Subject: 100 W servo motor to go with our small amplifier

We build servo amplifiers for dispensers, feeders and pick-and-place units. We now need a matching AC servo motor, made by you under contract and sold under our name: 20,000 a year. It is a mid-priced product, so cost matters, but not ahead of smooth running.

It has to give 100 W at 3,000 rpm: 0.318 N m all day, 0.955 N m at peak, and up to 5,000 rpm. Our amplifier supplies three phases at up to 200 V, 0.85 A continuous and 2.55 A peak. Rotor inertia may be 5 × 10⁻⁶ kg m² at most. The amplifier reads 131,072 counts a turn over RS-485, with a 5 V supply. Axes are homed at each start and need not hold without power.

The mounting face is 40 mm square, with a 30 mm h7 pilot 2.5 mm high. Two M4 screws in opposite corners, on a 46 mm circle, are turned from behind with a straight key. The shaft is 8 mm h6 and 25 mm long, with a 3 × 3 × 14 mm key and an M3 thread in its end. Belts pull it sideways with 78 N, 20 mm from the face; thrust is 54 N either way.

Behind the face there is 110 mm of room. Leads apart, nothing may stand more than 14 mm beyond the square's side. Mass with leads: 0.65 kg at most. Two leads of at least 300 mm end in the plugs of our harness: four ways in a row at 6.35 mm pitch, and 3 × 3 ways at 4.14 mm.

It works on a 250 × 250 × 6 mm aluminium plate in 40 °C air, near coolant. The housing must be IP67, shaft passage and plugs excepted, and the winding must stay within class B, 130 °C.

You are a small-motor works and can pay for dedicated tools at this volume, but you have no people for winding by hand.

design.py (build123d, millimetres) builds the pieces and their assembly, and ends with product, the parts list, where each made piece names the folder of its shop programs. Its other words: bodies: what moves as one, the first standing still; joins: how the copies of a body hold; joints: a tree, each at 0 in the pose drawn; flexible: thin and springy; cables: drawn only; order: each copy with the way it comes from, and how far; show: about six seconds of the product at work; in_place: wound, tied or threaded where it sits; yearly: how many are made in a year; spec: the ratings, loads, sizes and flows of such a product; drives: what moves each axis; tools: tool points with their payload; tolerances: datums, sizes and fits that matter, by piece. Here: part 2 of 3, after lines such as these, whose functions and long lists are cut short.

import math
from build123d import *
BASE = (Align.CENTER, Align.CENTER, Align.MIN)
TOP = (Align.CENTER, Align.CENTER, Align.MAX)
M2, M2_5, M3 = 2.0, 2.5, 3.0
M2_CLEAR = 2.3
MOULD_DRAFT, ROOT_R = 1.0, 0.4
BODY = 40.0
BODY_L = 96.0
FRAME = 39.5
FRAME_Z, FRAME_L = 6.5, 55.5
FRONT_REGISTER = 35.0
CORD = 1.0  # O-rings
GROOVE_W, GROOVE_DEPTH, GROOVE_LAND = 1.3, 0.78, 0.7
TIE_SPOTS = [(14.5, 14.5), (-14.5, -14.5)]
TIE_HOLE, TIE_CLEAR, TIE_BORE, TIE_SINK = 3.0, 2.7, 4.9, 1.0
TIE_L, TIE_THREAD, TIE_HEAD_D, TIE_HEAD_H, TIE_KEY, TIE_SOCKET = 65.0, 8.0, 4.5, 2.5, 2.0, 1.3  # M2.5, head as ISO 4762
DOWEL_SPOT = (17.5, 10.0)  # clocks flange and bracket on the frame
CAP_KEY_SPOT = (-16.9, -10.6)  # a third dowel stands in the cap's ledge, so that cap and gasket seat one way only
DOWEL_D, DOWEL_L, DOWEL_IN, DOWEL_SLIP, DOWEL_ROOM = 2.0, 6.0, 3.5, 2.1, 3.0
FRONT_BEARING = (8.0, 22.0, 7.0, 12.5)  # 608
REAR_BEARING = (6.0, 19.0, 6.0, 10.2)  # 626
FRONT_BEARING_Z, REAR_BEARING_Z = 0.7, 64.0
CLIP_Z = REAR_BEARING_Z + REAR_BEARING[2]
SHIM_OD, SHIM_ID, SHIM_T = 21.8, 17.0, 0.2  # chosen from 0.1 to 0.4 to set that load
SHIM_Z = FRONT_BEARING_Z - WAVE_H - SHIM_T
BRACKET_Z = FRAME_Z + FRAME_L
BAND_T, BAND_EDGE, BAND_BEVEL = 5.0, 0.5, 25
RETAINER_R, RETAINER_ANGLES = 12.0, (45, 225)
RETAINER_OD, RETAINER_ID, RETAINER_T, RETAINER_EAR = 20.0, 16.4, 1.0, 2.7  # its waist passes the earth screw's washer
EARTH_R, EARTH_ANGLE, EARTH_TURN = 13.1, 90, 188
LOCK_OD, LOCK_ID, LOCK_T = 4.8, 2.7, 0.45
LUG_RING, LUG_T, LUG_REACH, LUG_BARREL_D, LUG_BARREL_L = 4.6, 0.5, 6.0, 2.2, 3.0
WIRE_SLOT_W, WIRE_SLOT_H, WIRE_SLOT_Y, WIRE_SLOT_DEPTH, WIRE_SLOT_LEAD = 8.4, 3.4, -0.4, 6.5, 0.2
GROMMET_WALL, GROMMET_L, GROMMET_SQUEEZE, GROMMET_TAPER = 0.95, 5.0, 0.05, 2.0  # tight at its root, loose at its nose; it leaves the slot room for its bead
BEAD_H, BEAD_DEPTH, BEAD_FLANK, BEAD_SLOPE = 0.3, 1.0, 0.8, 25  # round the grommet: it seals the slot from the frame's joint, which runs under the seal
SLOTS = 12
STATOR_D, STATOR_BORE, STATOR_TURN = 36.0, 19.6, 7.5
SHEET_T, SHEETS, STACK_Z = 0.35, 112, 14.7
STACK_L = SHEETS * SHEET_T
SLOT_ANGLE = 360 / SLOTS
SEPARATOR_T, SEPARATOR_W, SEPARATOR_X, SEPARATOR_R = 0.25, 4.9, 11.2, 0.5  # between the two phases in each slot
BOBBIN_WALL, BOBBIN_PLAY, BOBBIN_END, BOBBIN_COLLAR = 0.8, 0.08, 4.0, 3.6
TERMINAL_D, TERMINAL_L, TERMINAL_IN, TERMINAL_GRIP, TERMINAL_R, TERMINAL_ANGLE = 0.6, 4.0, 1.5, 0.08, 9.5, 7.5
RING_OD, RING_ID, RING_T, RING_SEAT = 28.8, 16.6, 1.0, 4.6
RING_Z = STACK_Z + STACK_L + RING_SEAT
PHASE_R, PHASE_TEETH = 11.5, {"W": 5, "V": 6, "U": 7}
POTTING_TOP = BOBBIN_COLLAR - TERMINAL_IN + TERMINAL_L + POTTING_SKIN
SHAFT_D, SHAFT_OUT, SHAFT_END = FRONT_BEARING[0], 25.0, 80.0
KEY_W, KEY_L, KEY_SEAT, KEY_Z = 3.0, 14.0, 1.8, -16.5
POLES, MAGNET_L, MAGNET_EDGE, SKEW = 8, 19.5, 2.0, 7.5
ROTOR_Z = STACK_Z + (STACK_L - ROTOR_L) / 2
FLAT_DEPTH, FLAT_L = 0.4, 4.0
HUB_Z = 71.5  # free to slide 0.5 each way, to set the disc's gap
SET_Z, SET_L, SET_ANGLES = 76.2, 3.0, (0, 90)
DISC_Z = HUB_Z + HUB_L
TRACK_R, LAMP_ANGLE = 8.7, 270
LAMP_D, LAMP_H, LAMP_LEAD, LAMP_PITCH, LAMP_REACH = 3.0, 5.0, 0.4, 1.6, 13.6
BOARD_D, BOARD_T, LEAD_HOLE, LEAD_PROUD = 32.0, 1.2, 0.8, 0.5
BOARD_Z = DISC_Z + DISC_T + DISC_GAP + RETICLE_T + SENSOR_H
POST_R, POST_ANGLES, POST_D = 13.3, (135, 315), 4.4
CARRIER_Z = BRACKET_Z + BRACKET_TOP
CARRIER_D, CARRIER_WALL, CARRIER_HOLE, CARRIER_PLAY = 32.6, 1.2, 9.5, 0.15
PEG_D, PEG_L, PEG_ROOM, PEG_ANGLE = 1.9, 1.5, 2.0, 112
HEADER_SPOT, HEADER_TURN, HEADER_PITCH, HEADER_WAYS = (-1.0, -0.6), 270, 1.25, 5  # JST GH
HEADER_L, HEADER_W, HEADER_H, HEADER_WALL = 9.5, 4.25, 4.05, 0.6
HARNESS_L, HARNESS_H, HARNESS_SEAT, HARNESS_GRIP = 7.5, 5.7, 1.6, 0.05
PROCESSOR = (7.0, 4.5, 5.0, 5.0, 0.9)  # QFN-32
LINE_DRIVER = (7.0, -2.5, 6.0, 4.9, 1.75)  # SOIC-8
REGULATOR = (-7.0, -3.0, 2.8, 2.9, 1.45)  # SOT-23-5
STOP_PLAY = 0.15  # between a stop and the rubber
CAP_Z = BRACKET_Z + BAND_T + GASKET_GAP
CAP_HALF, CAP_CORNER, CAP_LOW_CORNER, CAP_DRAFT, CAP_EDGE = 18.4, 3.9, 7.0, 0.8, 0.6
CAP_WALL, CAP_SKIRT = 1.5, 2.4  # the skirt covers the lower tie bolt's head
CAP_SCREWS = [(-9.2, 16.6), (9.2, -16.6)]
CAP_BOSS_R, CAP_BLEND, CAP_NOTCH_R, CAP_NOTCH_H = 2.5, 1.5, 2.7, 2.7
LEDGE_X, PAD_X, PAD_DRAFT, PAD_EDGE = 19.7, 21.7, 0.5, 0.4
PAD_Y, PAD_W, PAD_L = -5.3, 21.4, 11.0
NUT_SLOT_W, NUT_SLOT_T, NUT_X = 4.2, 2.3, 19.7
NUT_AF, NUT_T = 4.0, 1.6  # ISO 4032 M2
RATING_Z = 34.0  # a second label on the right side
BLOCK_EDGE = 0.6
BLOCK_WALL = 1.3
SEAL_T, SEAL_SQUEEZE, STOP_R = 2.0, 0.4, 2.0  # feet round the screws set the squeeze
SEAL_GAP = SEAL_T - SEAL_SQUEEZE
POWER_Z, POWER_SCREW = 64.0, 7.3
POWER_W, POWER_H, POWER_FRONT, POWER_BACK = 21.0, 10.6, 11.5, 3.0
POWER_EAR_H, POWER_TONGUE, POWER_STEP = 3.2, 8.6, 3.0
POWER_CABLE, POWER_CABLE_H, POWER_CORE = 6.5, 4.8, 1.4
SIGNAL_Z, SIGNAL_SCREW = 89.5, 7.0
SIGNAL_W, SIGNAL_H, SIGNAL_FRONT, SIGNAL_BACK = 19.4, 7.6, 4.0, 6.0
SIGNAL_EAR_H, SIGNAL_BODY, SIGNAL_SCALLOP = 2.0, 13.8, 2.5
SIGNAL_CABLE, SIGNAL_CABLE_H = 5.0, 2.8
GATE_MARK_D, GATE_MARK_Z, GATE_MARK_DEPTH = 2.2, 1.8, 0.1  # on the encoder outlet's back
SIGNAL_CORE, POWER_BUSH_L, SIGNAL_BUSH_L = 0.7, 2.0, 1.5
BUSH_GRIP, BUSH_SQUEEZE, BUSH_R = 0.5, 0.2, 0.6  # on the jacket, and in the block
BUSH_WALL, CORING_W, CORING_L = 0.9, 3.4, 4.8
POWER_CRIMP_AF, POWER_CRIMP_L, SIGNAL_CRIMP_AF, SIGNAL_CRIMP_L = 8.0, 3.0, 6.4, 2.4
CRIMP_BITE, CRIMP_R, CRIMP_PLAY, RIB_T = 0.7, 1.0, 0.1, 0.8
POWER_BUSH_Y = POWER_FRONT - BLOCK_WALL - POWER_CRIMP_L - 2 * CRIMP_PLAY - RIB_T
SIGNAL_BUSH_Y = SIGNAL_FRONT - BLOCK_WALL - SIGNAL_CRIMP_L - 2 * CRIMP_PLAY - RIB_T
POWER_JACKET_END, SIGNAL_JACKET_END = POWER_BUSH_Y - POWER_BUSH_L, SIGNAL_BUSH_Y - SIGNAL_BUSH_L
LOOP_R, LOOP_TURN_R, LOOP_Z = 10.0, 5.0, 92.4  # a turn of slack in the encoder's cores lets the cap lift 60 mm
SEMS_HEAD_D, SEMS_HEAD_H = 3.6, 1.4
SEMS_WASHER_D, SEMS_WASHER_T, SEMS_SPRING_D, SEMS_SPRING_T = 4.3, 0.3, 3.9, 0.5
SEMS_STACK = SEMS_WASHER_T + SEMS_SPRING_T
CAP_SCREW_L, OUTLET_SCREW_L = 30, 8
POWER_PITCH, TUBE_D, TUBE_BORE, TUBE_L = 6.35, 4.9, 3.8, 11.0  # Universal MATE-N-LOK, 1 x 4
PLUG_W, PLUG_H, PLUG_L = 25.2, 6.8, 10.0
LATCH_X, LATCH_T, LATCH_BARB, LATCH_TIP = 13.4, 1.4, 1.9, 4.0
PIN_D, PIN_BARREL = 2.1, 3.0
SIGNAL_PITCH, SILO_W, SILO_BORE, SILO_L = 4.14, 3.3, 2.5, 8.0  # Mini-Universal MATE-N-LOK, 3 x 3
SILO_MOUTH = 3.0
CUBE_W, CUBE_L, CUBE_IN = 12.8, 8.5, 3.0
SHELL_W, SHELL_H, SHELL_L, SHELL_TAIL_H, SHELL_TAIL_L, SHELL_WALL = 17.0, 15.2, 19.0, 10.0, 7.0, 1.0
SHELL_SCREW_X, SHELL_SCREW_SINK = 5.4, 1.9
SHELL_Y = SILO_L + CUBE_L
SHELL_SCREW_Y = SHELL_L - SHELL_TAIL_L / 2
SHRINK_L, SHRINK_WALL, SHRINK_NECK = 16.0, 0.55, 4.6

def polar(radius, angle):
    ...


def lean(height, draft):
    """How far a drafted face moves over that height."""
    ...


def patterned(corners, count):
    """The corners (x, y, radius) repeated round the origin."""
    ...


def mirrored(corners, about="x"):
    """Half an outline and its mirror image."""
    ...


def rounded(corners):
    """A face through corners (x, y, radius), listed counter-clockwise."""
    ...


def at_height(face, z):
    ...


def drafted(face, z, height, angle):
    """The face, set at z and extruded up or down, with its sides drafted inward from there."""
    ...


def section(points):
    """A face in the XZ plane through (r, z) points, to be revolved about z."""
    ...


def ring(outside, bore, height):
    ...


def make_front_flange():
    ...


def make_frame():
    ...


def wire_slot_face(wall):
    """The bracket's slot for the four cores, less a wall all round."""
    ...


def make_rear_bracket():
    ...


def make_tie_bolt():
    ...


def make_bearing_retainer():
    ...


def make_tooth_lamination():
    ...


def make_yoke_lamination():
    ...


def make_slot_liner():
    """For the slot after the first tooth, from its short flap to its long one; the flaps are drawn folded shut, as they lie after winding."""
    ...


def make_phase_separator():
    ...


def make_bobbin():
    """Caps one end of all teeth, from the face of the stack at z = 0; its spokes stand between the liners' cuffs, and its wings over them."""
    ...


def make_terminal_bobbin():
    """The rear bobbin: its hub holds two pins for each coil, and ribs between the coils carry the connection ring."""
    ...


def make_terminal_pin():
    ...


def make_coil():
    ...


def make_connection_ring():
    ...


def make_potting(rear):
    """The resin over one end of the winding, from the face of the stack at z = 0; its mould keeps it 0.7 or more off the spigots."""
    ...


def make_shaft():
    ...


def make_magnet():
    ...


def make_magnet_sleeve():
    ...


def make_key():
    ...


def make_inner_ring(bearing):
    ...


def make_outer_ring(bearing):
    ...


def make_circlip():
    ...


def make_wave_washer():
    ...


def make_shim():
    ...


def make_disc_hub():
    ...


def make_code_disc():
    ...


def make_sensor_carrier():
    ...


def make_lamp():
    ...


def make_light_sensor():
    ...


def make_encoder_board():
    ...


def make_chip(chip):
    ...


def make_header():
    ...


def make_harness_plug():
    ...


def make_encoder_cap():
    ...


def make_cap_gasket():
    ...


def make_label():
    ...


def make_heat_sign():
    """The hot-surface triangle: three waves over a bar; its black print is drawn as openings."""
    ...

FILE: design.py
# ---------------------------------------------------------------- outlets

def power_footprint():
    return rounded(mirrored([(POWER_W / 2, -POWER_BACK, 2), (POWER_W / 2, POWER_FRONT, 1)], "y"))


def power_room_face():
    tongue, bush = POWER_TONGUE / 2 - BLOCK_WALL, POWER_CABLE / 2 + BUSH_WALL + 0.2
    return rounded(mirrored([(tongue, BLOCK_WALL - POWER_BACK, 0.8), (tongue, POWER_JACKET_END, 0.4), (bush, POWER_JACKET_END, 0.7), (bush, POWER_BUSH_Y, 0.7)], "y"))


def block_room(face, roof):
    """The hollow under a block's roof."""
    with BuildPart() as room:
        add(drafted(face, 0, roof - BLOCK_WALL, MOULD_DRAFT))
        fillet(room.edges().group_by(Axis.Z)[-1], ROOT_R)
    return room.part


def crimp_face(front, flats, length):
    """The crimp ring's pocket, behind a block's front wall."""
    with BuildSketch() as face:
        with Locations((0, front - BLOCK_WALL)):
            RectangleRounded(flats + 2 * CRIMP_PLAY, length + 2 * CRIMP_PLAY, 2 * CRIMP_PLAY, align=(Align.CENTER, Align.MAX))
    return face.sketch


def crimp_pocket(front, flats, length, cable_h):
    return drafted(crimp_face(front, flats, length), 0, cable_h + flats / math.sqrt(3), MOULD_DRAFT / 2)


def stop_faces(footprint, screw, back, play=0.0):
    """A block's two feet, from back behind its screws and out to its edge."""
    with BuildSketch() as faces:
        with Locations((screw - STOP_R - play, STOP_R + play)):
            Rectangle(screw, STOP_R + back + 2 * play, align=(Align.MIN, Align.MAX))
        mirror(about=Plane.YZ)
        add(footprint, mode=Mode.INTERSECT)
    return faces.sketch


def cable_notch(front, cable, height):
    """The open-bottomed notch in a block's front wall and rib."""
    with BuildSketch(Plane.XZ.offset(-front)) as face:
        with Locations((0, height)):
            Circle(cable / 2 + 0.1)
        Polygon((-cable / 2 - 0.3, 0), (cable / 2 + 0.3, 0), (cable / 2 + 0.1, height), (-cable / 2 - 0.1, height), align=None)
    return face.sketch


def make_power_outlet():
    half, tongue = POWER_W / 2 - lean(POWER_EAR_H, MOULD_DRAFT), POWER_TONGUE / 2
    front, back = POWER_FRONT - lean(POWER_EAR_H, MOULD_DRAFT), POWER_BACK - lean(POWER_EAR_H, MOULD_DRAFT)
    with BuildPart() as block:
        add(drafted(power_footprint(), 0, POWER_EAR_H, MOULD_DRAFT))
        tall = rounded(mirrored([(tongue, -back, 0.8), (tongue, POWER_STEP, 2.2), (half, POWER_STEP, 0.8), (half, front, 1 - lean(POWER_EAR_H, MOULD_DRAFT))], "y"))
        add(drafted(tall, POWER_EAR_H, POWER_H - POWER_EAR_H, MOULD_DRAFT))
        fillet(block.edges().group_by(Axis.Z)[-1], BLOCK_EDGE)
        add(block_room(power_room_face(), POWER_H), mode=Mode.SUBTRACT)
        coring = block_room(rounded(patterned([(CORING_W / 2, -CORING_L / 2, 0.8), (CORING_W / 2, CORING_L / 2, 0.8)], 2)), POWER_H)
        with Locations(*[(side * POWER_SCREW, (POWER_STEP + POWER_FRONT) / 2) for side in (-1, 1)]):  # keeps the walls beside the bush even
            add(coring, mode=Mode.SUBTRACT)
        add(crimp_pocket(POWER_FRONT, POWER_CRIMP_AF, POWER_CRIMP_L, POWER_CABLE_H), mode=Mode.SUBTRACT)
        extrude(cable_notch(POWER_FRONT, POWER_CABLE, POWER_CABLE_H), POWER_FRONT - POWER_BUSH_Y + RIB_T, mode=Mode.SUBTRACT)
        extrude(stop_faces(power_footprint(), POWER_SCREW, POWER_BACK), SEAL_GAP, dir=(0, 0, -1))
        with Locations((-POWER_SCREW, 0, -SEAL_GAP), (POWER_SCREW, 0, -SEAL_GAP)):
            Cone(M2_CLEAR / 2, M2_CLEAR / 2 + 0.05, SEAL_GAP + POWER_EAR_H, align=BASE, mode=Mode.SUBTRACT)
    return block.part


def signal_footprint():
    return rounded(mirrored([(SIGNAL_BODY / 2, -SIGNAL_BACK, 0.8), (SIGNAL_W / 2, -SIGNAL_SCALLOP, 1), (SIGNAL_W / 2, SIGNAL_FRONT, 1)], "y"))


def signal_room_face():
    half = SIGNAL_CABLE / 2 + BUSH_WALL
    return rounded(mirrored([(half, BLOCK_WALL - SIGNAL_BACK, 0.8), (half, SIGNAL_BUSH_Y, 0.7)], "y"))


def make_encoder_outlet():
    with BuildPart() as block:
        tall = rounded(mirrored([(SIGNAL_BODY / 2, -SIGNAL_BACK, 0.8), (SIGNAL_BODY / 2, SIGNAL_FRONT, 0.8)], "y"))
        add(drafted(tall, 0, SIGNAL_H, MOULD_DRAFT))
        fillet(block.edges().group_by(Axis.Z)[-1], BLOCK_EDGE)
        add(drafted(signal_footprint(), 0, SIGNAL_EAR_H, MOULD_DRAFT))
        add(block_room(signal_room_face(), SIGNAL_H), mode=Mode.SUBTRACT)
        add(crimp_pocket(SIGNAL_FRONT, SIGNAL_CRIMP_AF, SIGNAL_CRIMP_L, SIGNAL_CABLE_H), mode=Mode.SUBTRACT)
        extrude(cable_notch(SIGNAL_FRONT, SIGNAL_CABLE, SIGNAL_CABLE_H), SIGNAL_FRONT - SIGNAL_BUSH_Y + RIB_T, mode=Mode.SUBTRACT)
        with Locations(Pos(0, -SIGNAL_BACK, GATE_MARK_Z) * Rot(90, 0, 0)):
            Hole(GATE_MARK_D / 2, GATE_MARK_DEPTH)
        extrude(stop_faces(signal_footprint(), SIGNAL_SCREW, STOP_R), SEAL_GAP, dir=(0, 0, -1))
        with Locations((-SIGNAL_SCREW, 0, -SEAL_GAP), (SIGNAL_SCREW, 0, -SEAL_GAP)):
            Cone(M2_CLEAR / 2, M2_CLEAR / 2 + 0.05, SEAL_GAP + SIGNAL_EAR_H, align=BASE, mode=Mode.SUBTRACT)
            with Locations((0, 0, SEAL_GAP + SIGNAL_EAR_H)):
                Cone(SIGNAL_SCALLOP - 0.15, SIGNAL_SCALLOP, SIGNAL_H, align=BASE, mode=Mode.SUBTRACT)
    return block.part


def outlet_seal(footprint, room, windows, roof, cable, cable_h, bush_y, bush_l):
    """A flat seal with the cable's bush standing on it, as moulded; z = 0 is the block's underside."""
    with BuildPart() as seal:
        with BuildSketch(Plane.XY.offset(-SEAL_GAP)):
            add(footprint)
            add(windows, mode=Mode.SUBTRACT)
        extrude(amount=SEAL_T)
        with BuildSketch(Plane.XY.offset(-SEAL_GAP)):
            with Locations((0, bush_y)):
                RectangleRounded(room.bounding_box().size.X + BUSH_SQUEEZE, bush_l, BUSH_R, align=(Align.CENTER, Align.MAX))
        extrude(amount=SEAL_GAP + roof - BLOCK_WALL + BUSH_SQUEEZE)
        fillet(seal.edges().group_by(Axis.Z)[-1], ROOT_R)
        with Locations(Pos(0, bush_y, cable_h) * Rot(90, 0, 0)):
            Hole((cable - BUSH_GRIP) / 2, bush_l)
    return seal.part


def make_power_seal():
    windows = [wire_slot_face(GROMMET_WALL), crimp_face(POWER_FRONT, POWER_CRIMP_AF, POWER_CRIMP_L), stop_faces(power_footprint(), POWER_SCREW, POWER_BACK, STOP_PLAY)]
    with BuildPart() as seal:
        add(outlet_seal(power_footprint(), power_room_face(), windows, POWER_H, POWER_CABLE, POWER_CABLE_H, POWER_BUSH_Y, POWER_BUSH_L))
        add(drafted(wire_slot_face(-GROMMET_SQUEEZE), -SEAL_GAP, -GROMMET_L, GROMMET_TAPER))  # the grommet that lines the slot
        for flank in (-BEAD_FLANK, BEAD_FLANK):
            add(drafted(wire_slot_face(-BEAD_H), -SEAL_GAP - BEAD_DEPTH, flank, BEAD_SLOPE))
        extrude(at_height(wire_slot_face(GROMMET_WALL), -SEAL_GAP), -GROMMET_L, mode=Mode.SUBTRACT)
    return seal.part


def make_encoder_seal():
    windows = [signal_room_face(), crimp_face(SIGNAL_FRONT, SIGNAL_CRIMP_AF, SIGNAL_CRIMP_L), stop_faces(signal_footprint(), SIGNAL_SCREW, STOP_R, STOP_PLAY)]
    return outlet_seal(signal_footprint(), signal_room_face(), windows, SIGNAL_H, SIGNAL_CABLE, SIGNAL_CABLE_H, SIGNAL_BUSH_Y, SIGNAL_BUSH_L)


def make_crimp_ring(cable, flats, length):
    """As closed on the jacket by the hexagon die."""
    with BuildPart() as crimp:
        with BuildSketch() as hexagon:
            RegularPolygon(flats / 2, 6, major_radius=False, rotation=30)
            fillet(hexagon.vertices(), CRIMP_R)
        extrude(amount=length)
        Hole((cable - CRIMP_BITE) / 2)
    return crimp.part


# ---------------------------------------------------------------- plugs

def along_plug(y):
    """The plane across a plug at y; its normal points to the cable, its own y down."""
    return Plane((0, y, 0), x_dir=(1, 0, 0), z_dir=(0, 1, 0))


def make_power_plug():
    back = TUBE_L + PLUG_L
    with BuildPart() as plug:
        with BuildSketch(along_plug(0)):
            with Locations(*[(x, 0) for x in POWER_WAYS]):
                Circle(TUBE_D / 2)
            with Locations((POWER_WAYS[-1], 0)):  # the flat tube keys the plug
                Rectangle(TUBE_D, TUBE_D / 2 + 0.1, align=(Align.CENTER, Align.MIN))
        extrude(amount=TUBE_L)
        with BuildSketch(along_plug(TUBE_L)):
            RectangleRounded(PLUG_W, PLUG_H, 0.4)
        extrude(amount=PLUG_L)
        with BuildSketch(along_plug(back)):  # eye for a cable tie
            with Locations((0, -PLUG_H / 2)):
                Rectangle(PLUG_W / 2, 3, align=(Align.CENTER, Align.MAX))
                Rectangle(PLUG_W / 2 - 3, 2, align=(Align.CENTER, Align.MAX), mode=Mode.SUBTRACT)
        extrude(amount=-1.6)
        with BuildSketch(Plane.XY.offset(-PLUG_H / 2)):
            outer = LATCH_X + LATCH_T
            Polygon((LATCH_X, 0.5), (outer - 0.3, 0.5), (outer + LATCH_BARB, 5), (outer, 5), (outer, back - 6), (outer + 0.8, back - 5.5), (outer + 0.8, back - 4),
                    (LATCH_X, back - 4), (LATCH_X, TUBE_L + 2), (PLUG_W / 2 - 1, TUBE_L + 2), (PLUG_W / 2 - 1, TUBE_L + 0.5), (LATCH_X, TUBE_L + 0.5), align=None)
            mirror(about=Plane.YZ)
        extrude(amount=PLUG_H, dir=(0, 0, 1))
        with BuildSketch(Plane.YZ):  # the latches narrow toward their tips
            Polygon((0, LATCH_TIP / 2), (5, PLUG_H / 2), (0, PLUG_H / 2), align=None)
            mirror(about=Plane.XZ)
        tips = extrude(amount=outer + LATCH_BARB, both=True, mode=Mode.PRIVATE)
        add(tips - Box(PLUG_W, 2 * TUBE_L, 2 * PLUG_H, mode=Mode.PRIVATE), mode=Mode.SUBTRACT)
        with Locations(*[along_plug(0).location * Pos(x, 0) for x in POWER_WAYS]):
            Cylinder(TUBE_BORE / 2, TUBE_L, align=BASE, mode=Mode.SUBTRACT)
            Cylinder(PIN_BARREL / 2, back, align=BASE, mode=Mode.SUBTRACT)
    return plug.part


def make_power_pin():
    with BuildPart() as pin:
        Cylinder(PIN_D / 2, TUBE_L - 2, align=TOP)
        fillet(pin.edges().sort_by(Axis.Z)[0], PIN_D / 2 - 0.2)
        Cylinder(PIN_BARREL / 2, PLUG_L - 3, align=BASE)
        with Locations((0, 0, PLUG_L - 3)):
            Hole(POWER_CORE / 2, 3)
    return pin.part


def make_encoder_plug():
    with BuildPart() as plug:
        with BuildSketch(along_plug(0)):
            with GridLocations(SIGNAL_PITCH, SIGNAL_PITCH, 3, 3):
                RectangleRounded(SILO_W, SILO_W, 0.3)
        extrude(amount=SILO_L)
        with BuildSketch(along_plug(SILO_L)):
            RectangleRounded(CUBE_W, CUBE_W, 0.4)
        extrude(amount=CUBE_L + CUBE_IN - 1)
        with BuildSketch(along_plug(SHELL_Y + CUBE_IN - 1)):  # the rim that the back shell grips
            Rectangle(CUBE_W + 1.6, CUBE_W - 1)
        extrude(amount=1)
        top = CUBE_W / 2
        with BuildSketch(Plane.YZ):  # rocking latch
            Polygon((SILO_L - 3, top + 0.6), (SILO_L - 1.5, top + 0.6), (SILO_L - 1.5, top + 1.4), (SILO_L + 2.5, top + 1.4), (SILO_L + 2.5, top - 0.5), (SILO_L + 4, top - 0.5),
                    (SILO_L + 4, top + 1.6), (SHELL_Y - 0.3, top + 2.2), (SHELL_Y - 0.3, top + 3.4), (SILO_L + 4, top + 2.8), (SILO_L - 3, top + 2.2), align=None)
        extrude(amount=SIGNAL_PITCH / 2, both=True)
        with Locations(along_plug(0)), GridLocations(SIGNAL_PITCH, SIGNAL_PITCH, 3, 3):
            Cylinder(SILO_BORE / 2, SHELL_Y + CUBE_IN, align=BASE, mode=Mode.SUBTRACT)
            Cone(SILO_MOUTH / 2, 0, SILO_MOUTH, align=BASE, mode=Mode.SUBTRACT)
    return plug.part


def make_encoder_contact():
    with BuildPart() as contact:
        Cylinder(SILO_BORE / 2, CUBE_L + 3, align=BASE)
        Hole(0.55, 5)
        with Locations((0, 0, CUBE_L + 3)):
            Hole(SIGNAL_CORE / 2, 3)
    return contact.part


def make_shell_half(tapped):
    """Half of the encoder plug's back shell, from the parting at z = 0 upward."""
    taper_y, tail_y = CUBE_IN + 1, SHELL_L - SHELL_TAIL_L
    with BuildPart() as shell:
        with BuildSketch(Plane.YZ):
            Polygon((0, 0), (SHELL_L, 0), (SHELL_L, SHELL_TAIL_H / 2), (tail_y, SHELL_TAIL_H / 2), (taper_y, SHELL_H / 2), (0, SHELL_H / 2), align=None)
        extrude(amount=SHELL_W / 2, both=True)
        fillet(shell.edges().filter_by(Axis.Z), 0.6)
        with BuildSketch(Plane.YZ):
            Polygon((CUBE_IN - 1, 0), (tail_y, 0), (tail_y, SHELL_TAIL_H / 2 - SHELL_WALL), (taper_y, CUBE_W / 2), (CUBE_IN - 1, CUBE_W / 2), align=None)
        extrude(amount=SHELL_W / 2 - SHELL_WALL, both=True, mode=Mode.SUBTRACT)
        Box(CUBE_W, 2 * CUBE_IN, CUBE_W, mode=Mode.SUBTRACT)
        with Locations((0, 0, SHELL_H / 2)):
            Box(CUBE_W - 2, 2 * CUBE_IN, 1, mode=Mode.SUBTRACT)
        with Locations(along_plug(SHELL_L)):
            Hole(SIGNAL_CABLE / 2, SHELL_TAIL_L + 1)
        with Locations(*[(side * SHELL_SCREW_X, SHELL_SCREW_Y, SHELL_TAIL_H / 2) for side in (-1, 1)]):
            if tapped:
                Hole(M2 / 2)
            else:
                CounterBoreHole(M2_CLEAR / 2, 2.2, SHELL_SCREW_SINK)
    return shell.part


def make_shrink_sleeve():
    jacket, neck = POWER_CABLE / 2, SHRINK_NECK / 2
    bore = [(jacket, 0), (jacket, SHRINK_L - 5), (neck, SHRINK_L - 3), (neck, SHRINK_L)]
    with BuildPart() as sleeve:
        revolve(section(bore + [(r + SHRINK_WALL, z) for r, z in reversed(bore)]), Axis.Z)
    return sleeve.part


# ---------------------------------------------------------------- standard parts

def make_screw(d, length, head_d, head_h):
    with BuildPart() as screw:
        Cylinder(head_d / 2, head_h, align=BASE)
        fillet(screw.edges().sort_by(Axis.Z)[-1], head_h / 4)
        Cylinder(d / 2, length, align=TOP)
    return screw.part


def make_button_screw(d, length, head_d, head_h):
    with BuildPart() as screw:
        revolve(section([(0, 0), (head_d / 2, 0), (head_d / 2, 0.15 * head_h), (0.46 * head_d, 0.4 * head_h), (0.36 * head_d, 0.75 * head_h), (0.2 * head_d, head_h), (0, head_h)]), Axis.Z)
        Cylinder(d / 2, length, align=TOP)
    return screw.part


def make_sems_screw(length):
    """z = 0 is the underside of the plain washer."""
    top = SEMS_STACK + SEMS_HEAD_H
    with BuildPart() as screw:
        with Locations((0, 0, SEMS_STACK)):
            Cylinder(SEMS_HEAD_D / 2, SEMS_HEAD_H, align=BASE)
        fillet(screw.edges().sort_by(Axis.Z)[-1], 0.8)
        with Locations((0, 0, SEMS_WASHER_T)):
            Cylinder(SEMS_SPRING_D / 2, SEMS_SPRING_T, align=BASE)
        Cylinder(SEMS_WASHER_D / 2, SEMS_WASHER_T, align=BASE)
        Cylinder(M2 / 2, length - SEMS_STACK, align=TOP)
        for plane in (Plane.XZ, Plane.YZ):
            with BuildSketch(plane):
                Polygon((-0.3, top - 1.2), (0.3, top - 1.2), (1.1, top), (-1.1, top), align=None)
            extrude(amount=0.25, both=True, mode=Mode.SUBTRACT)
    return screw.part


def make_set_screw():
    with BuildPart() as screw:
        Cylinder(M2 / 2, SET_L, align=TOP)
        chamfer(screw.edges().sort_by(Axis.Z)[0], 0.25)
    return screw.part


def make_nut():
    with BuildPart() as nut:
        with BuildSketch():
            RegularPolygon(NUT_AF / 2, 6, major_radius=False)
        extrude(amount=NUT_T)
        Hole(M2 / 2)
    return nut.part


def make_dowel():
    with BuildPart() as dowel:
        Cylinder(DOWEL_D / 2, DOWEL_L, align=BASE)
        chamfer(dowel.edges().filter_by(GeomType.CIRCLE), 0.2)
    return dowel.part


def make_o_ring(bore):
    with BuildPart() as o_ring:
        Torus((bore + CORD) / 2, CORD / 2)
    return o_ring.part


def make_lock_washer():
    return ring(LOCK_OD, LOCK_ID, LOCK_T)


def make_earth_lug():
    with BuildPart() as lug:
        Cylinder(LUG_RING / 2, LUG_T, align=BASE)
        Box(LUG_REACH - LUG_BARREL_L + 0.5, LUG_BARREL_D - 0.6, LUG_T, align=(Align.MIN, Align.CENTER, Align.MIN))
        Hole(M2_5 / 2 + 0.1)
        with Locations(Pos(LUG_REACH, 0, LUG_BARREL_D / 2) * Rot(0, 90, 0)):
            Cylinder(LUG_BARREL_D / 2, LUG_BARREL_L, align=TOP)
            Hole(POWER_CORE / 2, LUG_BARREL_L - 1)
    return lug.part


# ---------------------------------------------------------------- places

RETAINER_SCREWS = [polar(RETAINER_R, a) for a in RETAINER_ANGLES]
POST_SPOTS = [polar(POST_R, a) for a in POST_ANGLES]
EARTH_SPOT, PEG_SPOT, SENSOR_SPOT = polar(EARTH_R, EARTH_ANGLE), polar(POST_R, PEG_ANGLE), polar(TRACK_R, LAMP_ANGLE)
LAMP_LEADS = [tuple((Rot(0, 0, LAMP_ANGLE) * Pos(LAMP_REACH, side * LAMP_PITCH / 2)).position)[:2] for side in (-1, 1)]
TERMINAL_SPOTS = [polar(TERMINAL_R, k * SLOT_ANGLE + side * TERMINAL_ANGLE) for k in range(SLOTS) for side in (-1, 1)]  # start and finish of each coil
PHASE_SPOTS = [polar(PHASE_R, k * SLOT_ANGLE - TERMINAL_ANGLE) for k in PHASE_TEETH.values()]
POWER_WAYS = [(k - 1.5) * POWER_PITCH for k in range(4)]
SIGNAL_WAYS = [(i * SIGNAL_PITCH, j * SIGNAL_PITCH) for i, j in ((-1, 1), (0, 1), (-1, 0), (0, 0), (1, -1))]  # 5 V, 0 V, data +, data -, shield

MOTOR = Pos(0, 0, BODY / 2) * Rot(90, 0, 0)
FLIP = Rot(180, 0, 0)


def place(z, x=0.0, y=0.0, turn=0.0):
    return MOTOR * Pos(x, y, z) * Rot(0, 0, turn)


def stator_place(z, slot=0):
    return place(z, turn=STATOR_TURN + slot * SLOT_ANGLE)


def outlet_place(x, y, z):
    return MOTOR * Plane((-x, y, z), x_dir=(0, 1, 0), z_dir=(-1, 0, 0)).location


def separator_place(slot):
    upright = Pos(SEPARATOR_X + SEPARATOR_W / 2, SEPARATOR_T / 2, STACK_L / 2) * Rot(90, 0, 0)
    return stator_place(STACK_Z, slot + 0.5) * upright


POWER_BLOCK = outlet_place(FRAME / 2 + SEAL_GAP, 0, POWER_Z)
SIGNAL_BLOCK = outlet_place(PAD_X - lean(SIGNAL_Z - BODY_L + PAD_L, PAD_DRAFT) + SEAL_GAP, PAD_Y, SIGNAL_Z)
POWER_PLUG = Pos(54.7, -107.4, 14.3) * Rot(0, 0, -18.5) * Rot(0, 25, 0)
SIGNAL_PLUG = Pos(41.9, -99.8, SHELL_H / 2) * Rot(0, 0, -5)
SHRINK = Plane((69.5, -45, 12), x_dir=(1, 0.13, 0), z_dir=(0.13, -1, 0)).location
EARTH_LUG = place(REAR_BEARING_Z, *EARTH_SPOT, EARTH_TURN) * FLIP
HEADER = place(BOARD_Z + BOARD_T, *HEADER_SPOT, HEADER_TURN)
BACKWARD = Rot(-90, 0, 0)
GROOVE_Z = GROOVE_LAND + GROOVE_W / 2


def way(where, point, heading):
    """A point of a cable and its heading, both given in the coordinates of that place."""
    start = (where * Pos(*point)).position
    ahead = ((where * Pos(*point) * Pos(*heading)).position - start).normalized()
    return ["housing", [round(v, 2) for v in start], [round(v, 3) for v in ahead]]


def loose(*points):
    """A run through free points, each heading from the one before to the one after; the first and last only aim it."""
    return [way(Location(), b, Vector(c) - Vector(a)) for a, b, c in zip(points, points[1:], points[2:])]


POWER_LEAD = [way(POWER_BLOCK, (0, POWER_JACKET_END, POWER_CABLE_H), (0, 1, 0)), way(POWER_BLOCK, (0, POWER_FRONT + 2, POWER_CABLE_H), (0, 1, 0)),
              *loose((-25, -50, 20), (-31, 2, 20), (-32.5, 39, 20), (-23.5, 65, 20), (-3, 72, 19.5), (19, 57, 17), (45, 21, 13), (59, -3, 12), (66, -32, 12)),
              way(SHRINK, (0, 0, -1), (0, 0, 1)), way(SHRINK, (0, 0, SHRINK_L - 5), (0, 0, 1))]
SIGNAL_LEAD = [way(SIGNAL_BLOCK, (0, SIGNAL_JACKET_END, SIGNAL_CABLE_H), (0, 1, 0)), way(SIGNAL_BLOCK, (0, SIGNAL_FRONT, SIGNAL_CABLE_H), (0, 1, 0)),
               *loose((-22, -85, 14), (-32.5, -68, 12.5), (-40, -44, 12), (-48, 2, 11), (-42, 32, 9), (-19, 50, 6.5), (16, 49, 4), (42, 25, 3.5), (50, -10, 4.5), (50, -45, 7)),
               way(SIGNAL_PLUG, (0, SHELL_Y + SHELL_L + 1, 0), (0, -1, 0)), way(SIGNAL_PLUG, (0, SHELL_Y + SHELL_L - SHELL_TAIL_L, 0), (0, -1, 0))]
POWER_COLOURS = ["green", "black", "white", "red"]  # earth, W, V, U
SIGNAL_COLOURS = ["red", "black", "blue", "white", "grey"]  # the header's pins 1 to 5: 5 V, 0 V, data +, data -, shield


def power_core(k):
    """Core k from the sleeve through the grommet to its pad, or in a slack bow to the earth lug."""
    pitch, across = POWER_CORE + 0.05, 1.5 - k
    x, z = math.copysign(pitch / 2, across), (abs(across) - 1) * pitch
    run = [way(POWER_BLOCK, (x, POWER_JACKET_END, POWER_CABLE_H + z), (across * pitch - x, -2, 0)), way(POWER_BLOCK, (across * pitch, WIRE_SLOT_Y, SEAL_SQUEEZE), (0, 0, -1)),
           way(POWER_BLOCK, (across * pitch, WIRE_SLOT_Y, POWER_CORE / 2 - SEAL_GAP - GROMMET_L), (across, 1, -10))]
    if k == 0:
        return run + [way(MOTOR, (-13.2, 3.9, POWER_Z - 0.9), (0.7, 1, -0.4)), way(MOTOR, (-11, 9.5, POWER_Z - 1.2), (0.6, 1, 0)),
                      way(EARTH_LUG, (LUG_REACH, 0, LUG_BARREL_D / 2), (-1, 0, 0))]
    if k == 3:  # past the retainer's edge
        run.append(way(MOTOR, (-13, -3.7, POWER_Z - 1.1), (1, -1, -0.7)))
    return run + [way(stator_place(STACK_Z + STACK_L), (*PHASE_SPOTS[k - 1], h), (0, 0, -1)) for h in (POTTING_TOP, RING_SEAT + RING_T)]


def power_fan(k):
    """Core k from the jacket's far end to its pin."""
    x, y = polar(POWER_CORE * 0.8, 90 * k + 155)
    return [way(SHRINK, (x, y, SHRINK_L - 5), (0, 0, 1)), way(SHRINK, (x, y, SHRINK_L), (0, 0, 1)),
            way(POWER_PLUG, (POWER_WAYS[k], TUBE_L + PLUG_L + 0.5, 0), (0, -1, 0)), way(POWER_PLUG, (POWER_WAYS[k], TUBE_L + PLUG_L - 4, 0), (0, -1, 0))]


def signal_core(k):
    """Core k from the jacket through the cap's window, once round the room over the board, to pin k + 1 of the board's plug."""
    across, bend = (2 - k) * (SIGNAL_CORE + 0.05), 3 * SIGNAL_CORE
    (x, y), r = HEADER_SPOT, LOOP_R - across
    turn_x = x - HEADER_W / 2 - 2 * SIGNAL_CORE
    return [way(SIGNAL_BLOCK, (across, SIGNAL_JACKET_END, SIGNAL_CABLE_H), (0, -1, 0)),
            *[way(SIGNAL_BLOCK, (across, SIGNAL_JACKET_END - bend, h), (0, 0, -1)) for h in (SIGNAL_CABLE_H - bend, CAP_HALF - PAD_X - SEAL_GAP - CAP_WALL)],
            *[way(MOTOR, (*polar(r, a), LOOP_Z), (*polar(1, a + 90), 0)) for a in (270, 0, 90)],
            way(MOTOR, (turn_x - LOOP_TURN_R + across, y + LOOP_TURN_R, LOOP_Z), (0, -1, 0)), way(MOTOR, (turn_x, y + across, LOOP_Z), (1, 0, 0)),
            way(HEADER, ((k - 2) * HEADER_PITCH, 0, HARNESS_SEAT + HARNESS_H), (0, 0, -1))]


def signal_fan(k):
    x, z = SIGNAL_WAYS[k]
    return [way(SIGNAL_PLUG, (x / 4, SHELL_Y + SHELL_L - SHELL_TAIL_L, z / 4), (0, -1, 0)), way(SIGNAL_PLUG, (x, SHELL_Y + CUBE_IN, z), (0, -1, 0)),
            way(SIGNAL_PLUG, (x, SHELL_Y - 1, z), (0, -1, 0))]


if __name__ == "__main__":
    tooth_sheet, yoke_sheet, coil, magnet = make_tooth_lamination(), make_yoke_lamination(), make_coil(), make_magnet()
    liner, separator, terminal_pin = make_slot_liner(), make_phase_separator(), make_terminal_pin()
    label, nut, dowel, set_screw, pin, contact = make_label(), make_nut(), make_dowel(), make_set_screw(), make_power_pin(), make_encoder_contact()
    tie_bolt, retainer_screw, board_screw, shell_screw = make_tie_bolt(), make_screw(M2, 5, 4, 1.6), make_screw(M2, 16, 4, 1.6), make_screw(M2, 8, 4, 1.6)
    cap_screw, outlet_screw, tie_o_ring = make_sems_screw(CAP_SCREW_L), make_sems_screw(OUTLET_SCREW_L), make_o_ring(M2_5)
    assembly = Compound(children=[
        place(0) * make_front_flange(),  # Front flange-1
        place(FRAME_Z) * make_frame(),  # Frame-1
        place(BRACKET_Z) * make_rear_bracket(),  # Rear bracket-1
        place(FRAME_Z + GROOVE_Z) * make_o_ring(FRONT_REGISTER - 2 * CORD),  # Front O-ring-1
        place(BRACKET_Z - GROOVE_Z) * make_o_ring(STATOR_D - 2 * CORD),  # Rear O-ring-1
        *[place(z, *DOWEL_SPOT) * dowel for z in (FRAME_Z + DOWEL_IN - DOWEL_L, BRACKET_Z - DOWEL_IN)],  # Dowel
        place(BRACKET_Z + BAND_T - DOWEL_IN, *CAP_KEY_SPOT) * dowel,  # Dowel-3
        *[place(BRACKET_Z + BAND_T - TIE_SINK, *spot) * tie_bolt for spot in TIE_SPOTS],  # Tie bolt
        *[place(BRACKET_Z + GROOVE_W / 2, *spot) * tie_o_ring for spot in TIE_SPOTS],  # Bolt O-ring
        *[stator_place(STACK_Z + k * SHEET_T) * tooth_sheet for k in range(SHEETS)],  # Tooth lamination
        *[stator_place(STACK_Z + k * SHEET_T) * yoke_sheet for k in range(SHEETS)],  # Yoke lamination
        *[stator_place(STACK_Z, k) * liner for k in range(SLOTS)],  # Slot liner
        stator_place(STACK_Z) * FLIP * make_bobbin(),  # Bobbin-1
        stator_place(STACK_Z + STACK_L) * make_terminal_bobbin(),  # Terminal bobbin-1

        *[stator_place(STACK_Z + STACK_L + BOBBIN_COLLAR - TERMINAL_IN) * Pos(*spot) * terminal_pin for spot in TERMINAL_SPOTS],  # Terminal pin
        *[stator_place(STACK_Z, k) * coil for k in range(SLOTS)],  # Coil
        *[separator_place(k) * separator for k in range(SLOTS)],  # Phase separator
        stator_place(RING_Z) * make_connection_ring(),  # Connection ring-1
        stator_place(STACK_Z) * FLIP * make_potting(False),  # Front potting-1
        stator_place(STACK_Z + STACK_L) * make_potting(True),  # Rear potting-1
        place(0) * make_shaft(),  # Shaft-1
        *[place(ROTOR_Z + row * MAGNET_L, turn=k * 360 / POLES + row * SKEW) * magnet for row in range(2) for k in range(POLES)],  # Magnet
        place(ROTOR_Z) * make_magnet_sleeve(),  # Magnet sleeve-1
        MOTOR * Plane((0, SHAFT_D / 2 - KEY_SEAT, KEY_Z), x_dir=(0, 0, 1), z_dir=(0, 1, 0)).location * make_key(),  # Key-1
        place(FRONT_BEARING_Z) * make_inner_ring(FRONT_BEARING),  # Front bearing inner-1
        place(FRONT_BEARING_Z) * make_outer_ring(FRONT_BEARING),  # Front bearing outer-1
        place(REAR_BEARING_Z) * make_inner_ring(REAR_BEARING),  # Rear bearing inner-1
        place(REAR_BEARING_Z) * make_outer_ring(REAR_BEARING),  # Rear bearing outer-1
        place(CLIP_Z) * make_circlip(),  # Circlip-1
        place(SHIM_Z) * make_shim(),  # Shim-1
        place(SHIM_Z + SHIM_T) * make_wave_washer(),  # Wave washer-1
        place(REAR_BEARING_Z - RETAINER_T, turn=RETAINER_ANGLES[0]) * make_bearing_retainer(),  # Bearing retainer-1
        *[place(REAR_BEARING_Z - RETAINER_T, *spot) * FLIP * retainer_screw for spot in RETAINER_SCREWS],  # Retainer screw
        EARTH_LUG * make_earth_lug(),  # Earth lug-1
        EARTH_LUG * Pos(0, 0, LUG_T) * make_lock_washer(),  # Earth washer-1
        EARTH_LUG * Pos(0, 0, LUG_T + LOCK_T) * make_button_screw(M2_5, 5, 4.7, 1.4),  # Earth screw-1
        place(HUB_Z) * make_disc_hub(),  # Disc hub-1
        *[place(SET_Z, turn=a) * Pos(REAR_BEARING[0] / 2 - FLAT_DEPTH + SET_L, 0) * Rot(0, 90, 0) * set_screw for a in SET_ANGLES],  # Set screw
        place(DISC_Z) * make_code_disc(),  # Code disc-1
        place(CARRIER_Z) * make_sensor_carrier(),  # Sensor carrier-1
        place(CARRIER_Z + CARRIER_WALL, *SENSOR_SPOT, LAMP_ANGLE) * make_lamp(),  # Encoder lamp-1
        place(BOARD_Z) * make_encoder_board(),  # Encoder board-1
        place(BOARD_Z, *SENSOR_SPOT) * make_light_sensor(),  # Light sensor-1
        place(BOARD_Z + BOARD_T, *PROCESSOR[:2]) * make_chip(PROCESSOR),  # Processor-1
        place(BOARD_Z + BOARD_T, *LINE_DRIVER[:2]) * make_chip(LINE_DRIVER),  # Line driver-1
        place(BOARD_Z + BOARD_T, *REGULATOR[:2]) * make_chip(REGULATOR),  # Regulator-1
        HEADER * make_header(),  # Header-1
        HEADER * Pos(0, 0, HARNESS_SEAT) * make_harness_plug(),  # Harness plug-1
        *[place(BOARD_Z + BOARD_T, *spot) * board_screw for spot in POST_SPOTS],  # Board screw
        place(BRACKET_Z + BAND_T) * make_cap_gasket(),  # Cap gasket-1
        place(CAP_Z) * make_encoder_cap(),  # Encoder cap-1
        *[place(BODY_L - CAP_NOTCH_H, *spot) * cap_screw for spot in CAP_SCREWS],  # Cap screw
        place(BODY_L) * label,  # Warning label-1
        MOTOR * Plane((FRAME / 2, 0, RATING_Z), x_dir=(0, 0, 1), z_dir=(1, 0, 0)).location * label,  # Rating label-1
        MOTOR * Plane((0, FRAME / 2, RATING_Z), x_dir=(-1, 0, 0), z_dir=(0, 1, 0)).location * make_heat_sign(),  # Hot-surface sign-1
        POWER_BLOCK * make_power_seal(),  # Power seal-1
        POWER_BLOCK * Pos(0, POWER_BUSH_Y + RIB_T + CRIMP_PLAY, POWER_CABLE_H) * BACKWARD * make_crimp_ring(POWER_CABLE, POWER_CRIMP_AF, POWER_CRIMP_L),  # Power crimp ring-1
        POWER_BLOCK * make_power_outlet(),  # Power outlet-1
        *[POWER_BLOCK * Pos(side * POWER_SCREW, 0, POWER_EAR_H) * outlet_screw for side in (-1, 1)],  # Power outlet screw
        SIGNAL_BLOCK * make_encoder_seal(),  # Encoder seal-1
        SIGNAL_BLOCK * Pos(0, SIGNAL_BUSH_Y + RIB_T + CRIMP_PLAY, SIGNAL_CABLE_H) * BACKWARD * make_crimp_ring(SIGNAL_CABLE, SIGNAL_CRIMP_AF, SIGNAL_CRIMP_L),  # Encoder crimp ring-1
        SIGNAL_BLOCK * make_encoder_outlet(),  # Encoder outlet-1
        *[SIGNAL_BLOCK * Pos(side * SIGNAL_SCREW, 0, SIGNAL_EAR_H) * outlet_screw for side in (-1, 1)],  # Encoder outlet screw
        *[outlet_place(NUT_X - NUT_T, PAD_Y + side * SIGNAL_SCREW, SIGNAL_Z) * Rot(0, 0, 30) * nut for side in (-1, 1)],  # Outlet nut
        SHRINK * make_shrink_sleeve(),  # Shrink sleeve-1
        POWER_PLUG * make_power_plug(),  # Power plug-1
        *[POWER_PLUG * Pos(x, TUBE_L) * BACKWARD * pin for x in POWER_WAYS],  # Power pin
        SIGNAL_PLUG * make_encoder_plug(),  # Encoder plug-1
        *[SIGNAL_PLUG * Pos(x, SILO_L - 3, z) * BACKWARD * contact for x, z in SIGNAL_WAYS],  # Encoder contact
        SIGNAL_PLUG * Pos(0, SHELL_Y) * make_shell_half(False),  # Upper back shell-1
        SIGNAL_PLUG * Pos(0, SHELL_Y) * Rot(0, 180, 0) * make_shell_half(True),  # Lower back shell-1
        *[SIGNAL_PLUG * Pos(side * SHELL_SCREW_X, SHELL_Y + SHELL_SCREW_Y, SHELL_TAIL_H / 2 - SHELL_SCREW_SINK) * shell_screw for side in (-1, 1)],  # Shell screw
    ])


def copies(name, count):
    return [f"{name}-{k + 1}" for k in range(count)]


def thread(d, pitch, start, end, male=False):
    return {"male": male, "d": d, "pitch": pitch, "from": list(start), "to": list(end)}


def sems(length):
    return {"bought": f"cross-recess pan head screw M2 x {length} with captive spring and plain washers, JIS B 1188", "material": "steel", "finish": "chrome",
            "threads": [thread(M2, 0.4, (0, 0, 0), (0, 0, SEMS_STACK - length), True)]}


def put(names, side, travel):
    return {"put": [names] if isinstance(names, str) else names, "from": [round(v, 4) for v in side], "travel": travel}


def heading(where, direction):
    return way(where, (0, 0, 0), direction)[2]


REAR, FRONT, LEFT, RIGHT, UP = (0, -1, 0), (0, 1, 0), (-1, 0, 0), (1, 0, 0), (0, 0, 1)
TEETH, YOKES = copies("Tooth lamination", SHEETS), copies("Yoke lamination", SHEETS)
LINERS, COILS, SEPARATORS = copies("Slot liner", SLOTS), copies("Coil", SLOTS), copies("Phase separator", SLOTS)
TERMINALS, MAGNETS = copies("Terminal pin", 2 * SLOTS), copies("Magnet", 2 * POLES)
BOBBINS = ["Bobbin-1", "Terminal bobbin-1"]
POTTING = ["Front potting-1", "Rear potting-1"]
POWER_KIT = "Universal MATE-N-LOK plug 1 x 4, 6.35 mm, with four crimp pins, 600 V 15 A"
SIGNAL_KIT = "Mini-Universal MATE-N-LOK plug 3 x 3, 4.14 mm, with five crimp sockets"
SHELL_KIT = "screwed back shell with cable clamp for a 3 x 3 Mini-Universal MATE-N-LOK plug"
FRONT_BEARING_KIT = "deep groove ball bearing 608-2RZ, 8 x 22 x 7, radial clearance MC4"  # the k5 journals take up part of that clearance
REAR_BEARING_KIT = "deep groove ball bearing 626-2RZ, 6 x 19 x 6, radial clearance MC4"
BLACK_PAINT, BLACK_PLASTIC = "#19181b paint", "#141416 plastic"

product = {
    "name": "AC servo motor, 100 W, 40 mm flange",
    "yearly": 20000,
    "pieces": {
        "Front flange": {"folder": "front_flange", "material": "aluminium A380", "finish": BLACK_PAINT,
                         "threads": [thread(M2_5, 0.45, (*spot, 0), (*spot, FRAME_Z)) for spot in TIE_SPOTS]},
        "Tie bolt": {"folder": "tie_bolt", "material": "bolt steel 23MnB4", "finish": "blackened steel",
                     "threads": [thread(M2_5, 0.45, (0, 0, -TIE_L), (0, 0, TIE_THREAD - TIE_L), True)]},
        "Frame": {"folder": "frame", "material": "aluminium 6061-T6", "finish": BLACK_PAINT},
        "Rear bracket": {"folder": "rear_bracket", "material": "aluminium A380", "finish": BLACK_PAINT},
        "Tooth lamination": {"folder": "tooth_lamination", "material": "electrical steel M270-35A", "finish": "grey steel"},
        "Yoke lamination": {"folder": "yoke_lamination", "material": "electrical steel M270-35A", "finish": "grey steel"},
        "Bobbin": {"folder": "bobbin", "material": "PPS-GF40", "finish": "#c9b98f plastic"},
        "Terminal bobbin": {"folder": "terminal_bobbin", "material": "PPS-GF40", "finish": "#c9b98f plastic"},
        "Phase separator": {"folder": "phase_separator", "material": "PET", "finish": "#efe9d8 plastic"},  # PET stands for the liners' laminate
        "Connection ring": {"folder": "connection_ring", "material": "FR4", "finish": "green plastic"},
        "Shaft": {"folder": "shaft", "material": "steel C45", "finish": "bright steel"},
        "Magnet sleeve": {"folder": "magnet_sleeve", "material": "stainless steel 304", "finish": "stainless steel"},
        "Bearing retainer": {"folder": "bearing_retainer", "material": "steel DC01", "finish": "zinc steel"},
        "Disc hub": {"folder": "disc_hub", "material": "aluminium 6061-T6", "finish": "aluminium"},
        "Sensor carrier": {"folder": "sensor_carrier", "material": "PPS-GF40", "finish": "#3a342e plastic"},
        "Encoder board": {"folder": "encoder_board", "material": "FR4", "finish": "green plastic"},
        "Encoder cap": {"folder": "encoder_cap", "material": "PBT-GF30 V0", "finish": BLACK_PLASTIC},
        "Cap gasket": {"folder": "cap_gasket", "material": "rubber NBR", "finish": "black rubber"},
        "Power outlet": {"folder": "power_outlet", "material": "PBT-GF30 V0", "finish": BLACK_PLASTIC},
        "Encoder outlet": {"folder": "encoder_outlet", "material": "PBT-GF30 V0", "finish": BLACK_PLASTIC},
        "Power seal": {"folder": "power_seal", "material": "rubber NBR", "finish": "black rubber"},
        "Encoder seal": {"folder": "encoder_seal", "material": "rubber NBR", "finish": "black rubber"},
        "Warning label": {"folder": "label", "material": "PET", "finish": "#cfcbce plastic"},
        "Rating label": {"folder": "label", "material": "PET", "finish": "#b8babd plastic"},
        "Hot-surface sign": {"bought": "hot-surface warning sign ISO 7010 W017, self-adhesive polyester, 20 mm triangle", "material": "PET", "finish": "#f2b90c plastic", "grams": 0.02},
        "Coil": {"bought": "enamelled copper winding wire 0.25 mm, grade 2, class 155, 80 turns", "material": "copper", "finish": "copper", "grams": 3.4},  # the maker buys the wire and winds it
        "Slot liner": {"bought": "slot insulation strip 0.125 x 42, aramid and polyester laminate NMN, class 155", "material": "aramid paper", "finish": "#efe9d8 plastic",
                       "grams": 0.12},  # the maker buys the strip, and its inserting machine creases and cuts it
        "Terminal pin": {"bought": "coil former pin 0.6 x 4, knurled, tinned phosphor bronze", "material": "phosphor bronze", "finish": "tinned", "grams": 0.01},
        "Front potting": {"bought": "filled epoxy potting resin, class 155, cast under vacuum", "material": "epoxy resin", "finish": "#5b4630 plastic", "grams": 3.5},
        "Rear potting": {"bought": "filled epoxy potting resin, class 155, cast under vacuum over the connections", "material": "epoxy resin", "finish": "#5b4630 plastic", "grams": 4.5},
        "Magnet": {"bought": "neodymium arc magnet N48SH, 13.5 x 18.5 x 19.5, 44.5 degrees, nickel plated, unmagnetised", "material": "neodymium", "finish": "nickel", "grams": 2.1},
        "Key": {"bought": "parallel key DIN6885 A 3 x 3 x 14, steel C45", "material": "steel C45", "finish": "bright steel", "grams": 0.9},
        "Front bearing inner": {"bought": FRONT_BEARING_KIT, "material": "bearing steel 100Cr6", "finish": "bright steel"},
        "Front bearing outer": {"bought": FRONT_BEARING_KIT, "material": "bearing steel 100Cr6", "finish": "bright steel"},
        "Rear bearing inner": {"bought": REAR_BEARING_KIT, "material": "bearing steel 100Cr6", "finish": "bright steel"},
        "Rear bearing outer": {"bought": REAR_BEARING_KIT, "material": "bearing steel 100Cr6", "finish": "bright steel"},
        "Circlip": {"bought": "shaft circlip DIN 471 6 x 0.7, groove 5.7 x 0.8", "material": "spring steel", "finish": "blackened spring steel", "grams": 0.143, "flexible": True},
        "Wave washer": {"bought": "wave spring washer for bearing 608, 21.6 x 17.8 x 0.3, free height 1.7, 28 N at 1.2", "material": "spring steel", "finish": "bright steel", "grams": 0.277, "flexible": True},
        "Shim": {"bought": "shim ring 17 x 21.8 x 0.2, steel", "material": "steel", "finish": "bright steel", "grams": 0.2},
        "Front O-ring": {"bought": "ORING 33x1"},
        "Rear O-ring": {"bought": "ORING 34x1"},
        "Bolt O-ring": {"bought": "ORING 2.5x1"},
        "Dowel": {"bought": "ISO2338 2x6"},
        "Retainer screw": {"bought": "ISO7045 M2x5"},
        "Board screw": {"bought": "ISO7045 M2x16"},
        "Earth screw": {"bought": "ISO7380 M2.5x5"},
        "Earth washer": {"bought": "serrated safety washer S 2.5, 2.7 x 4.8 x 0.45", "material": "spring steel", "finish": "zinc steel", "grams": 0.04},
        "Set screw": {"bought": "ISO4026 M2x3"},
        "Outlet nut": {"bought": "ISO4032 M2"},
        "Shell screw": {"bought": "ISO7045 M2x8", "finish": "blackened steel"},
        "Cap screw": sems(CAP_SCREW_L),
        "Power outlet screw": sems(OUTLET_SCREW_L),
        "Encoder outlet screw": sems(OUTLET_SCREW_L),
        "Earth lug": {"bought": "bare crimp ring terminal 0.5 mm2, M2.5", "material": "brass, tinned", "finish": "tinned", "grams": 0.15},
        "Code disc": {"bought": "glass code disc 21 x 8 x 1, 1024 lines, index and three pole tracks, chrome on glass", "material": "glass", "finish": "clear", "grams": 0.75},
        "Encoder lamp": {"bought": "infrared LED 850 nm, 3 mm, collimated, 20 mA, formed leads", "material": "epoxy", "finish": "#6a5fa8 plastic", "grams": 0.1},
        "Light sensor": {"bought": "phased photodiode array with reticle, sine, cosine, count, index and pole outputs, 3.3 V, DFN-12", "material": "epoxy", "finish": "black plastic", "grams": 0.06},
        "Processor": {"bought": "32-bit processor with two 12-bit converters and quadrature counter, 3.3 V, 125 C, QFN-32", "material": "epoxy", "finish": "black plastic", "grams": 0.06},
        "Line driver": {"bought": "RS-485 line driver and receiver, half duplex, 3.3 V, 125 C, SOIC-8", "material": "epoxy", "finish": "black plastic", "grams": 0.08},
        "Regulator": {"bought": "linear regulator 5 V to 3.3 V, 150 mA, 125 C, SOT-23-5", "material": "epoxy", "finish": "black plastic", "grams": 0.02},
        "Header": {"bought": "JST GH header BM05B-GHS-TBT, 5 ways, 1 A", "material": "PA6", "finish": "#eee6d0 plastic", "grams": 0.15},
        "Harness plug": {"bought": "JST GH plug GHR-05V-S with crimp contacts, 1 A", "material": "PBT", "finish": "white plastic", "grams": 0.1},
        "Power crimp ring": {"bought": "crimp ring 6.6 x 9 x 3, tinned brass, for an 8 mm hexagon die", "material": "brass, tinned", "finish": "tinned", "grams": 0.73},
        "Encoder crimp ring": {"bought": "crimp ring 5.1 x 7.2 x 2.4, tinned brass, for a 6.4 mm hexagon die", "material": "brass, tinned", "finish": "tinned", "grams": 0.42},
        "Shrink sleeve": {"bought": "heat-shrink sleeve 9.5 / 4.8 x 16, polyolefin", "material": "polyolefin", "finish": "black rubber", "grams": 0.2},
        "Power plug": {"bought": POWER_KIT, "material": "PA6", "finish": "#ece8df plastic", "grams": 2.8},
        "Power pin": {"bought": POWER_KIT, "material": "brass, tinned", "finish": "tinned", "grams": 0.4},
        "Encoder plug": {"bought": SIGNAL_KIT, "material": "PA6", "finish": BLACK_PLASTIC, "grams": 2.2},
        "Encoder contact": {"bought": SIGNAL_KIT, "material": "brass", "finish": "brass", "grams": 0.15},
        "Upper back shell": {"bought": SHELL_KIT, "material": "PA6", "finish": BLACK_PLASTIC, "grams": 1.3},
        "Lower back shell": {"bought": SHELL_KIT, "material": "PA6", "finish": BLACK_PLASTIC, "grams": 1.3,
                             "threads": [thread(M2, 0.4, (side * SHELL_SCREW_X, SHELL_SCREW_Y, 0), (side * SHELL_SCREW_X, SHELL_SCREW_Y, SHELL_TAIL_H / 2)) for side in (-1, 1)]},
    },
    "bodies": {
        "housing": ["Frame-1"],
        "rotor": ["Shaft-1", *MAGNETS, "Magnet sleeve-1", "Key-1", "Front bearing inner-1", "Rear bearing inner-1", "Circlip-1", "Disc hub-1", *copies("Set screw", 2), "Code disc-1"],
    },
    "joins": [
        *[[a, b, "glue"] for stack in (TEETH, YOKES) for a, b in zip(stack, stack[1:])],  # the strip's bonding varnish, baked in the stack
        *[[a, b, "press"] for a, b in zip(TEETH, YOKES)],
        *[[sheet, "Frame-1", "press"] for sheet in YOKES],  # shrunk in
        *[[name, "Terminal bobbin-1", "press"] for name in TERMINALS],
        *[[name, bobbin_name, "tie"] for name in COILS for bobbin_name in BOBBINS],
        *[[a, b, "glue"] for films in (LINERS, SEPARATORS) for a, b in zip(films, COILS)],  # by the resin
        *[[a, b, "glue"] for a, b in zip(BOBBINS, POTTING)],
        *[[resin, "Frame-1", "glue"] for resin in POTTING],
        [POTTING[0], YOKES[0], "glue"],
        [POTTING[1], YOKES[-1], "glue"],
        *[[name, other, "solder"] for k, name in enumerate(TERMINALS) for other in (COILS[k // 2], "Connection ring-1")],
        *[[name, other, "glue"] for name in MAGNETS for other in ("Shaft-1", "Magnet sleeve-1")],
        *[[name, "Shaft-1", "press"] for name in ("Key-1", "Front bearing inner-1", "Rear bearing inner-1")],
        ["Rear bearing outer-1", "Rear bracket-1", "glue"],  # retaining compound; the retainer is the stop behind it
        *[[name, "Frame-1", "press"] for name in copies("Dowel", 2)],
        ["Dowel-3", "Rear bracket-1", "press"],
        ["Code disc-1", "Disc hub-1", "glue"],
        ["Encoder lamp-1", "Sensor carrier-1", "glue"],
        ["Encoder board-1", "Sensor carrier-1", "glue"],  # a bead at each post keeps the alignment
        *[[name, "Encoder board-1", "solder"] for name in ("Encoder lamp-1", "Light sensor-1", "Header-1", "Processor-1", "Line driver-1", "Regulator-1")],
        ["Harness plug-1", "Header-1", "press"],
        ["Warning label-1", "Encoder cap-1", "glue"],
        ["Rating label-1", "Frame-1", "glue"],
        ["Hot-surface sign-1", "Frame-1", "glue"],
    ],
    "joints": [{"name": "shaft", "type": "hinge", "on": "housing", "moves": "rotor", "at": [0, 0, BODY / 2], "axis": list(FRONT)}],
    # The rating holds on a 250 x 250 x 6 aluminium plate in 40 C air: 36 W of loss bring the frame to 90 C and the winding to 115 C.
    "drives": [{"joint": "shaft", "by": ["Yoke lamination-1", "Magnet-1"], "rated": 0.318, "peak": 0.955, "speed": 30000, "brake": False}],
    "tools": [{"on": "Shaft-1", "at": [0, SHAFT_OUT - 5, BODY / 2], "payload_kg": 8}],
    # Rails, both from the separate amplifier, which has the fuse, the overload cut-out and the stop circuit:
    #   motor, 200 V three-phase, 0.85 A rated and 2.55 A peak: power plug, three unbroken cores (0.5 mm2 ETFE, 600 V) in a PVC sleeve, connection ring, pins, coils in star
    #   earth: power plug, green core, lug on the rear bracket; bare joint faces and the tie bolts carry it on to frame and flange
    #   encoder, 5 V, 0.1 A at most: encoder plug, encoder lead, header, 3.3 V regulator for sensor, processor and line driver; the lamp runs from 5 V
    #   position, RS-485 pair and shield: line driver, header, encoder lead, encoder plug
    "cables": [
        {"d": POWER_CABLE, "finish": "black rubber", "through": POWER_LEAD},
        {"d": SIGNAL_CABLE, "finish": "black rubber", "through": SIGNAL_LEAD},
        *[{"d": POWER_CORE, "finish": f"{colour} plastic", "through": run(k)} for run in (power_core, power_fan) for k, colour in enumerate(POWER_COLOURS)],
        *[{"d": SIGNAL_CORE, "finish": f"{colour} plastic", "through": run(k)} for run in (signal_core, signal_fan) for k, colour in enumerate(SIGNAL_COLOURS)],
    ],
    # The tie bolts take 0.3 N m; they and the retainer's, the board's and the set screws go in with thread locker.
    "order": [
        {"group": "yoke", "steps": [{"put": YOKES[:1]}, *[put(name, REAR, 2) for name in YOKES[1:]]]},
        {"group": "pinned bobbin", "steps": [{"put": ["Terminal bobbin-1"]}, put(TERMINALS, REAR, 5)]},
        {"group": "stator", "steps": [
            {"put": TEETH[:1]}, *[put(name, REAR, 2) for name in TEETH[1:]],
            put(LINERS, REAR, 45), put("Bobbin-1", FRONT, 5), put("@pinned bobbin", REAR, 5),
            *[{"put": [name], "in_place": "wound"} for name in COILS],  # by a flyer, through the open slots; the liners' flaps are then folded shut
            put(SEPARATORS, REAR, 50),
            put("@yoke", FRONT, 50),  # warmed to 170 C
            put("Connection ring-1", REAR, 10)]},  # the three phase cores, 350 mm long, are soldered into it
        {"group": "wound frame", "steps": [
            {"put": ["Frame-1"]}, put("Dowel-1", FRONT, 10), put("Dowel-2", REAR, 10),
            put("@stator", REAR, 60),  # into the frame at 200 C, on a mandrel that the frame's dowel clocks
            {"put": POTTING, "in_place": "poured"}]},  # under vacuum, between a mandrel and two plugs that seal in the registers and form the resin's faces
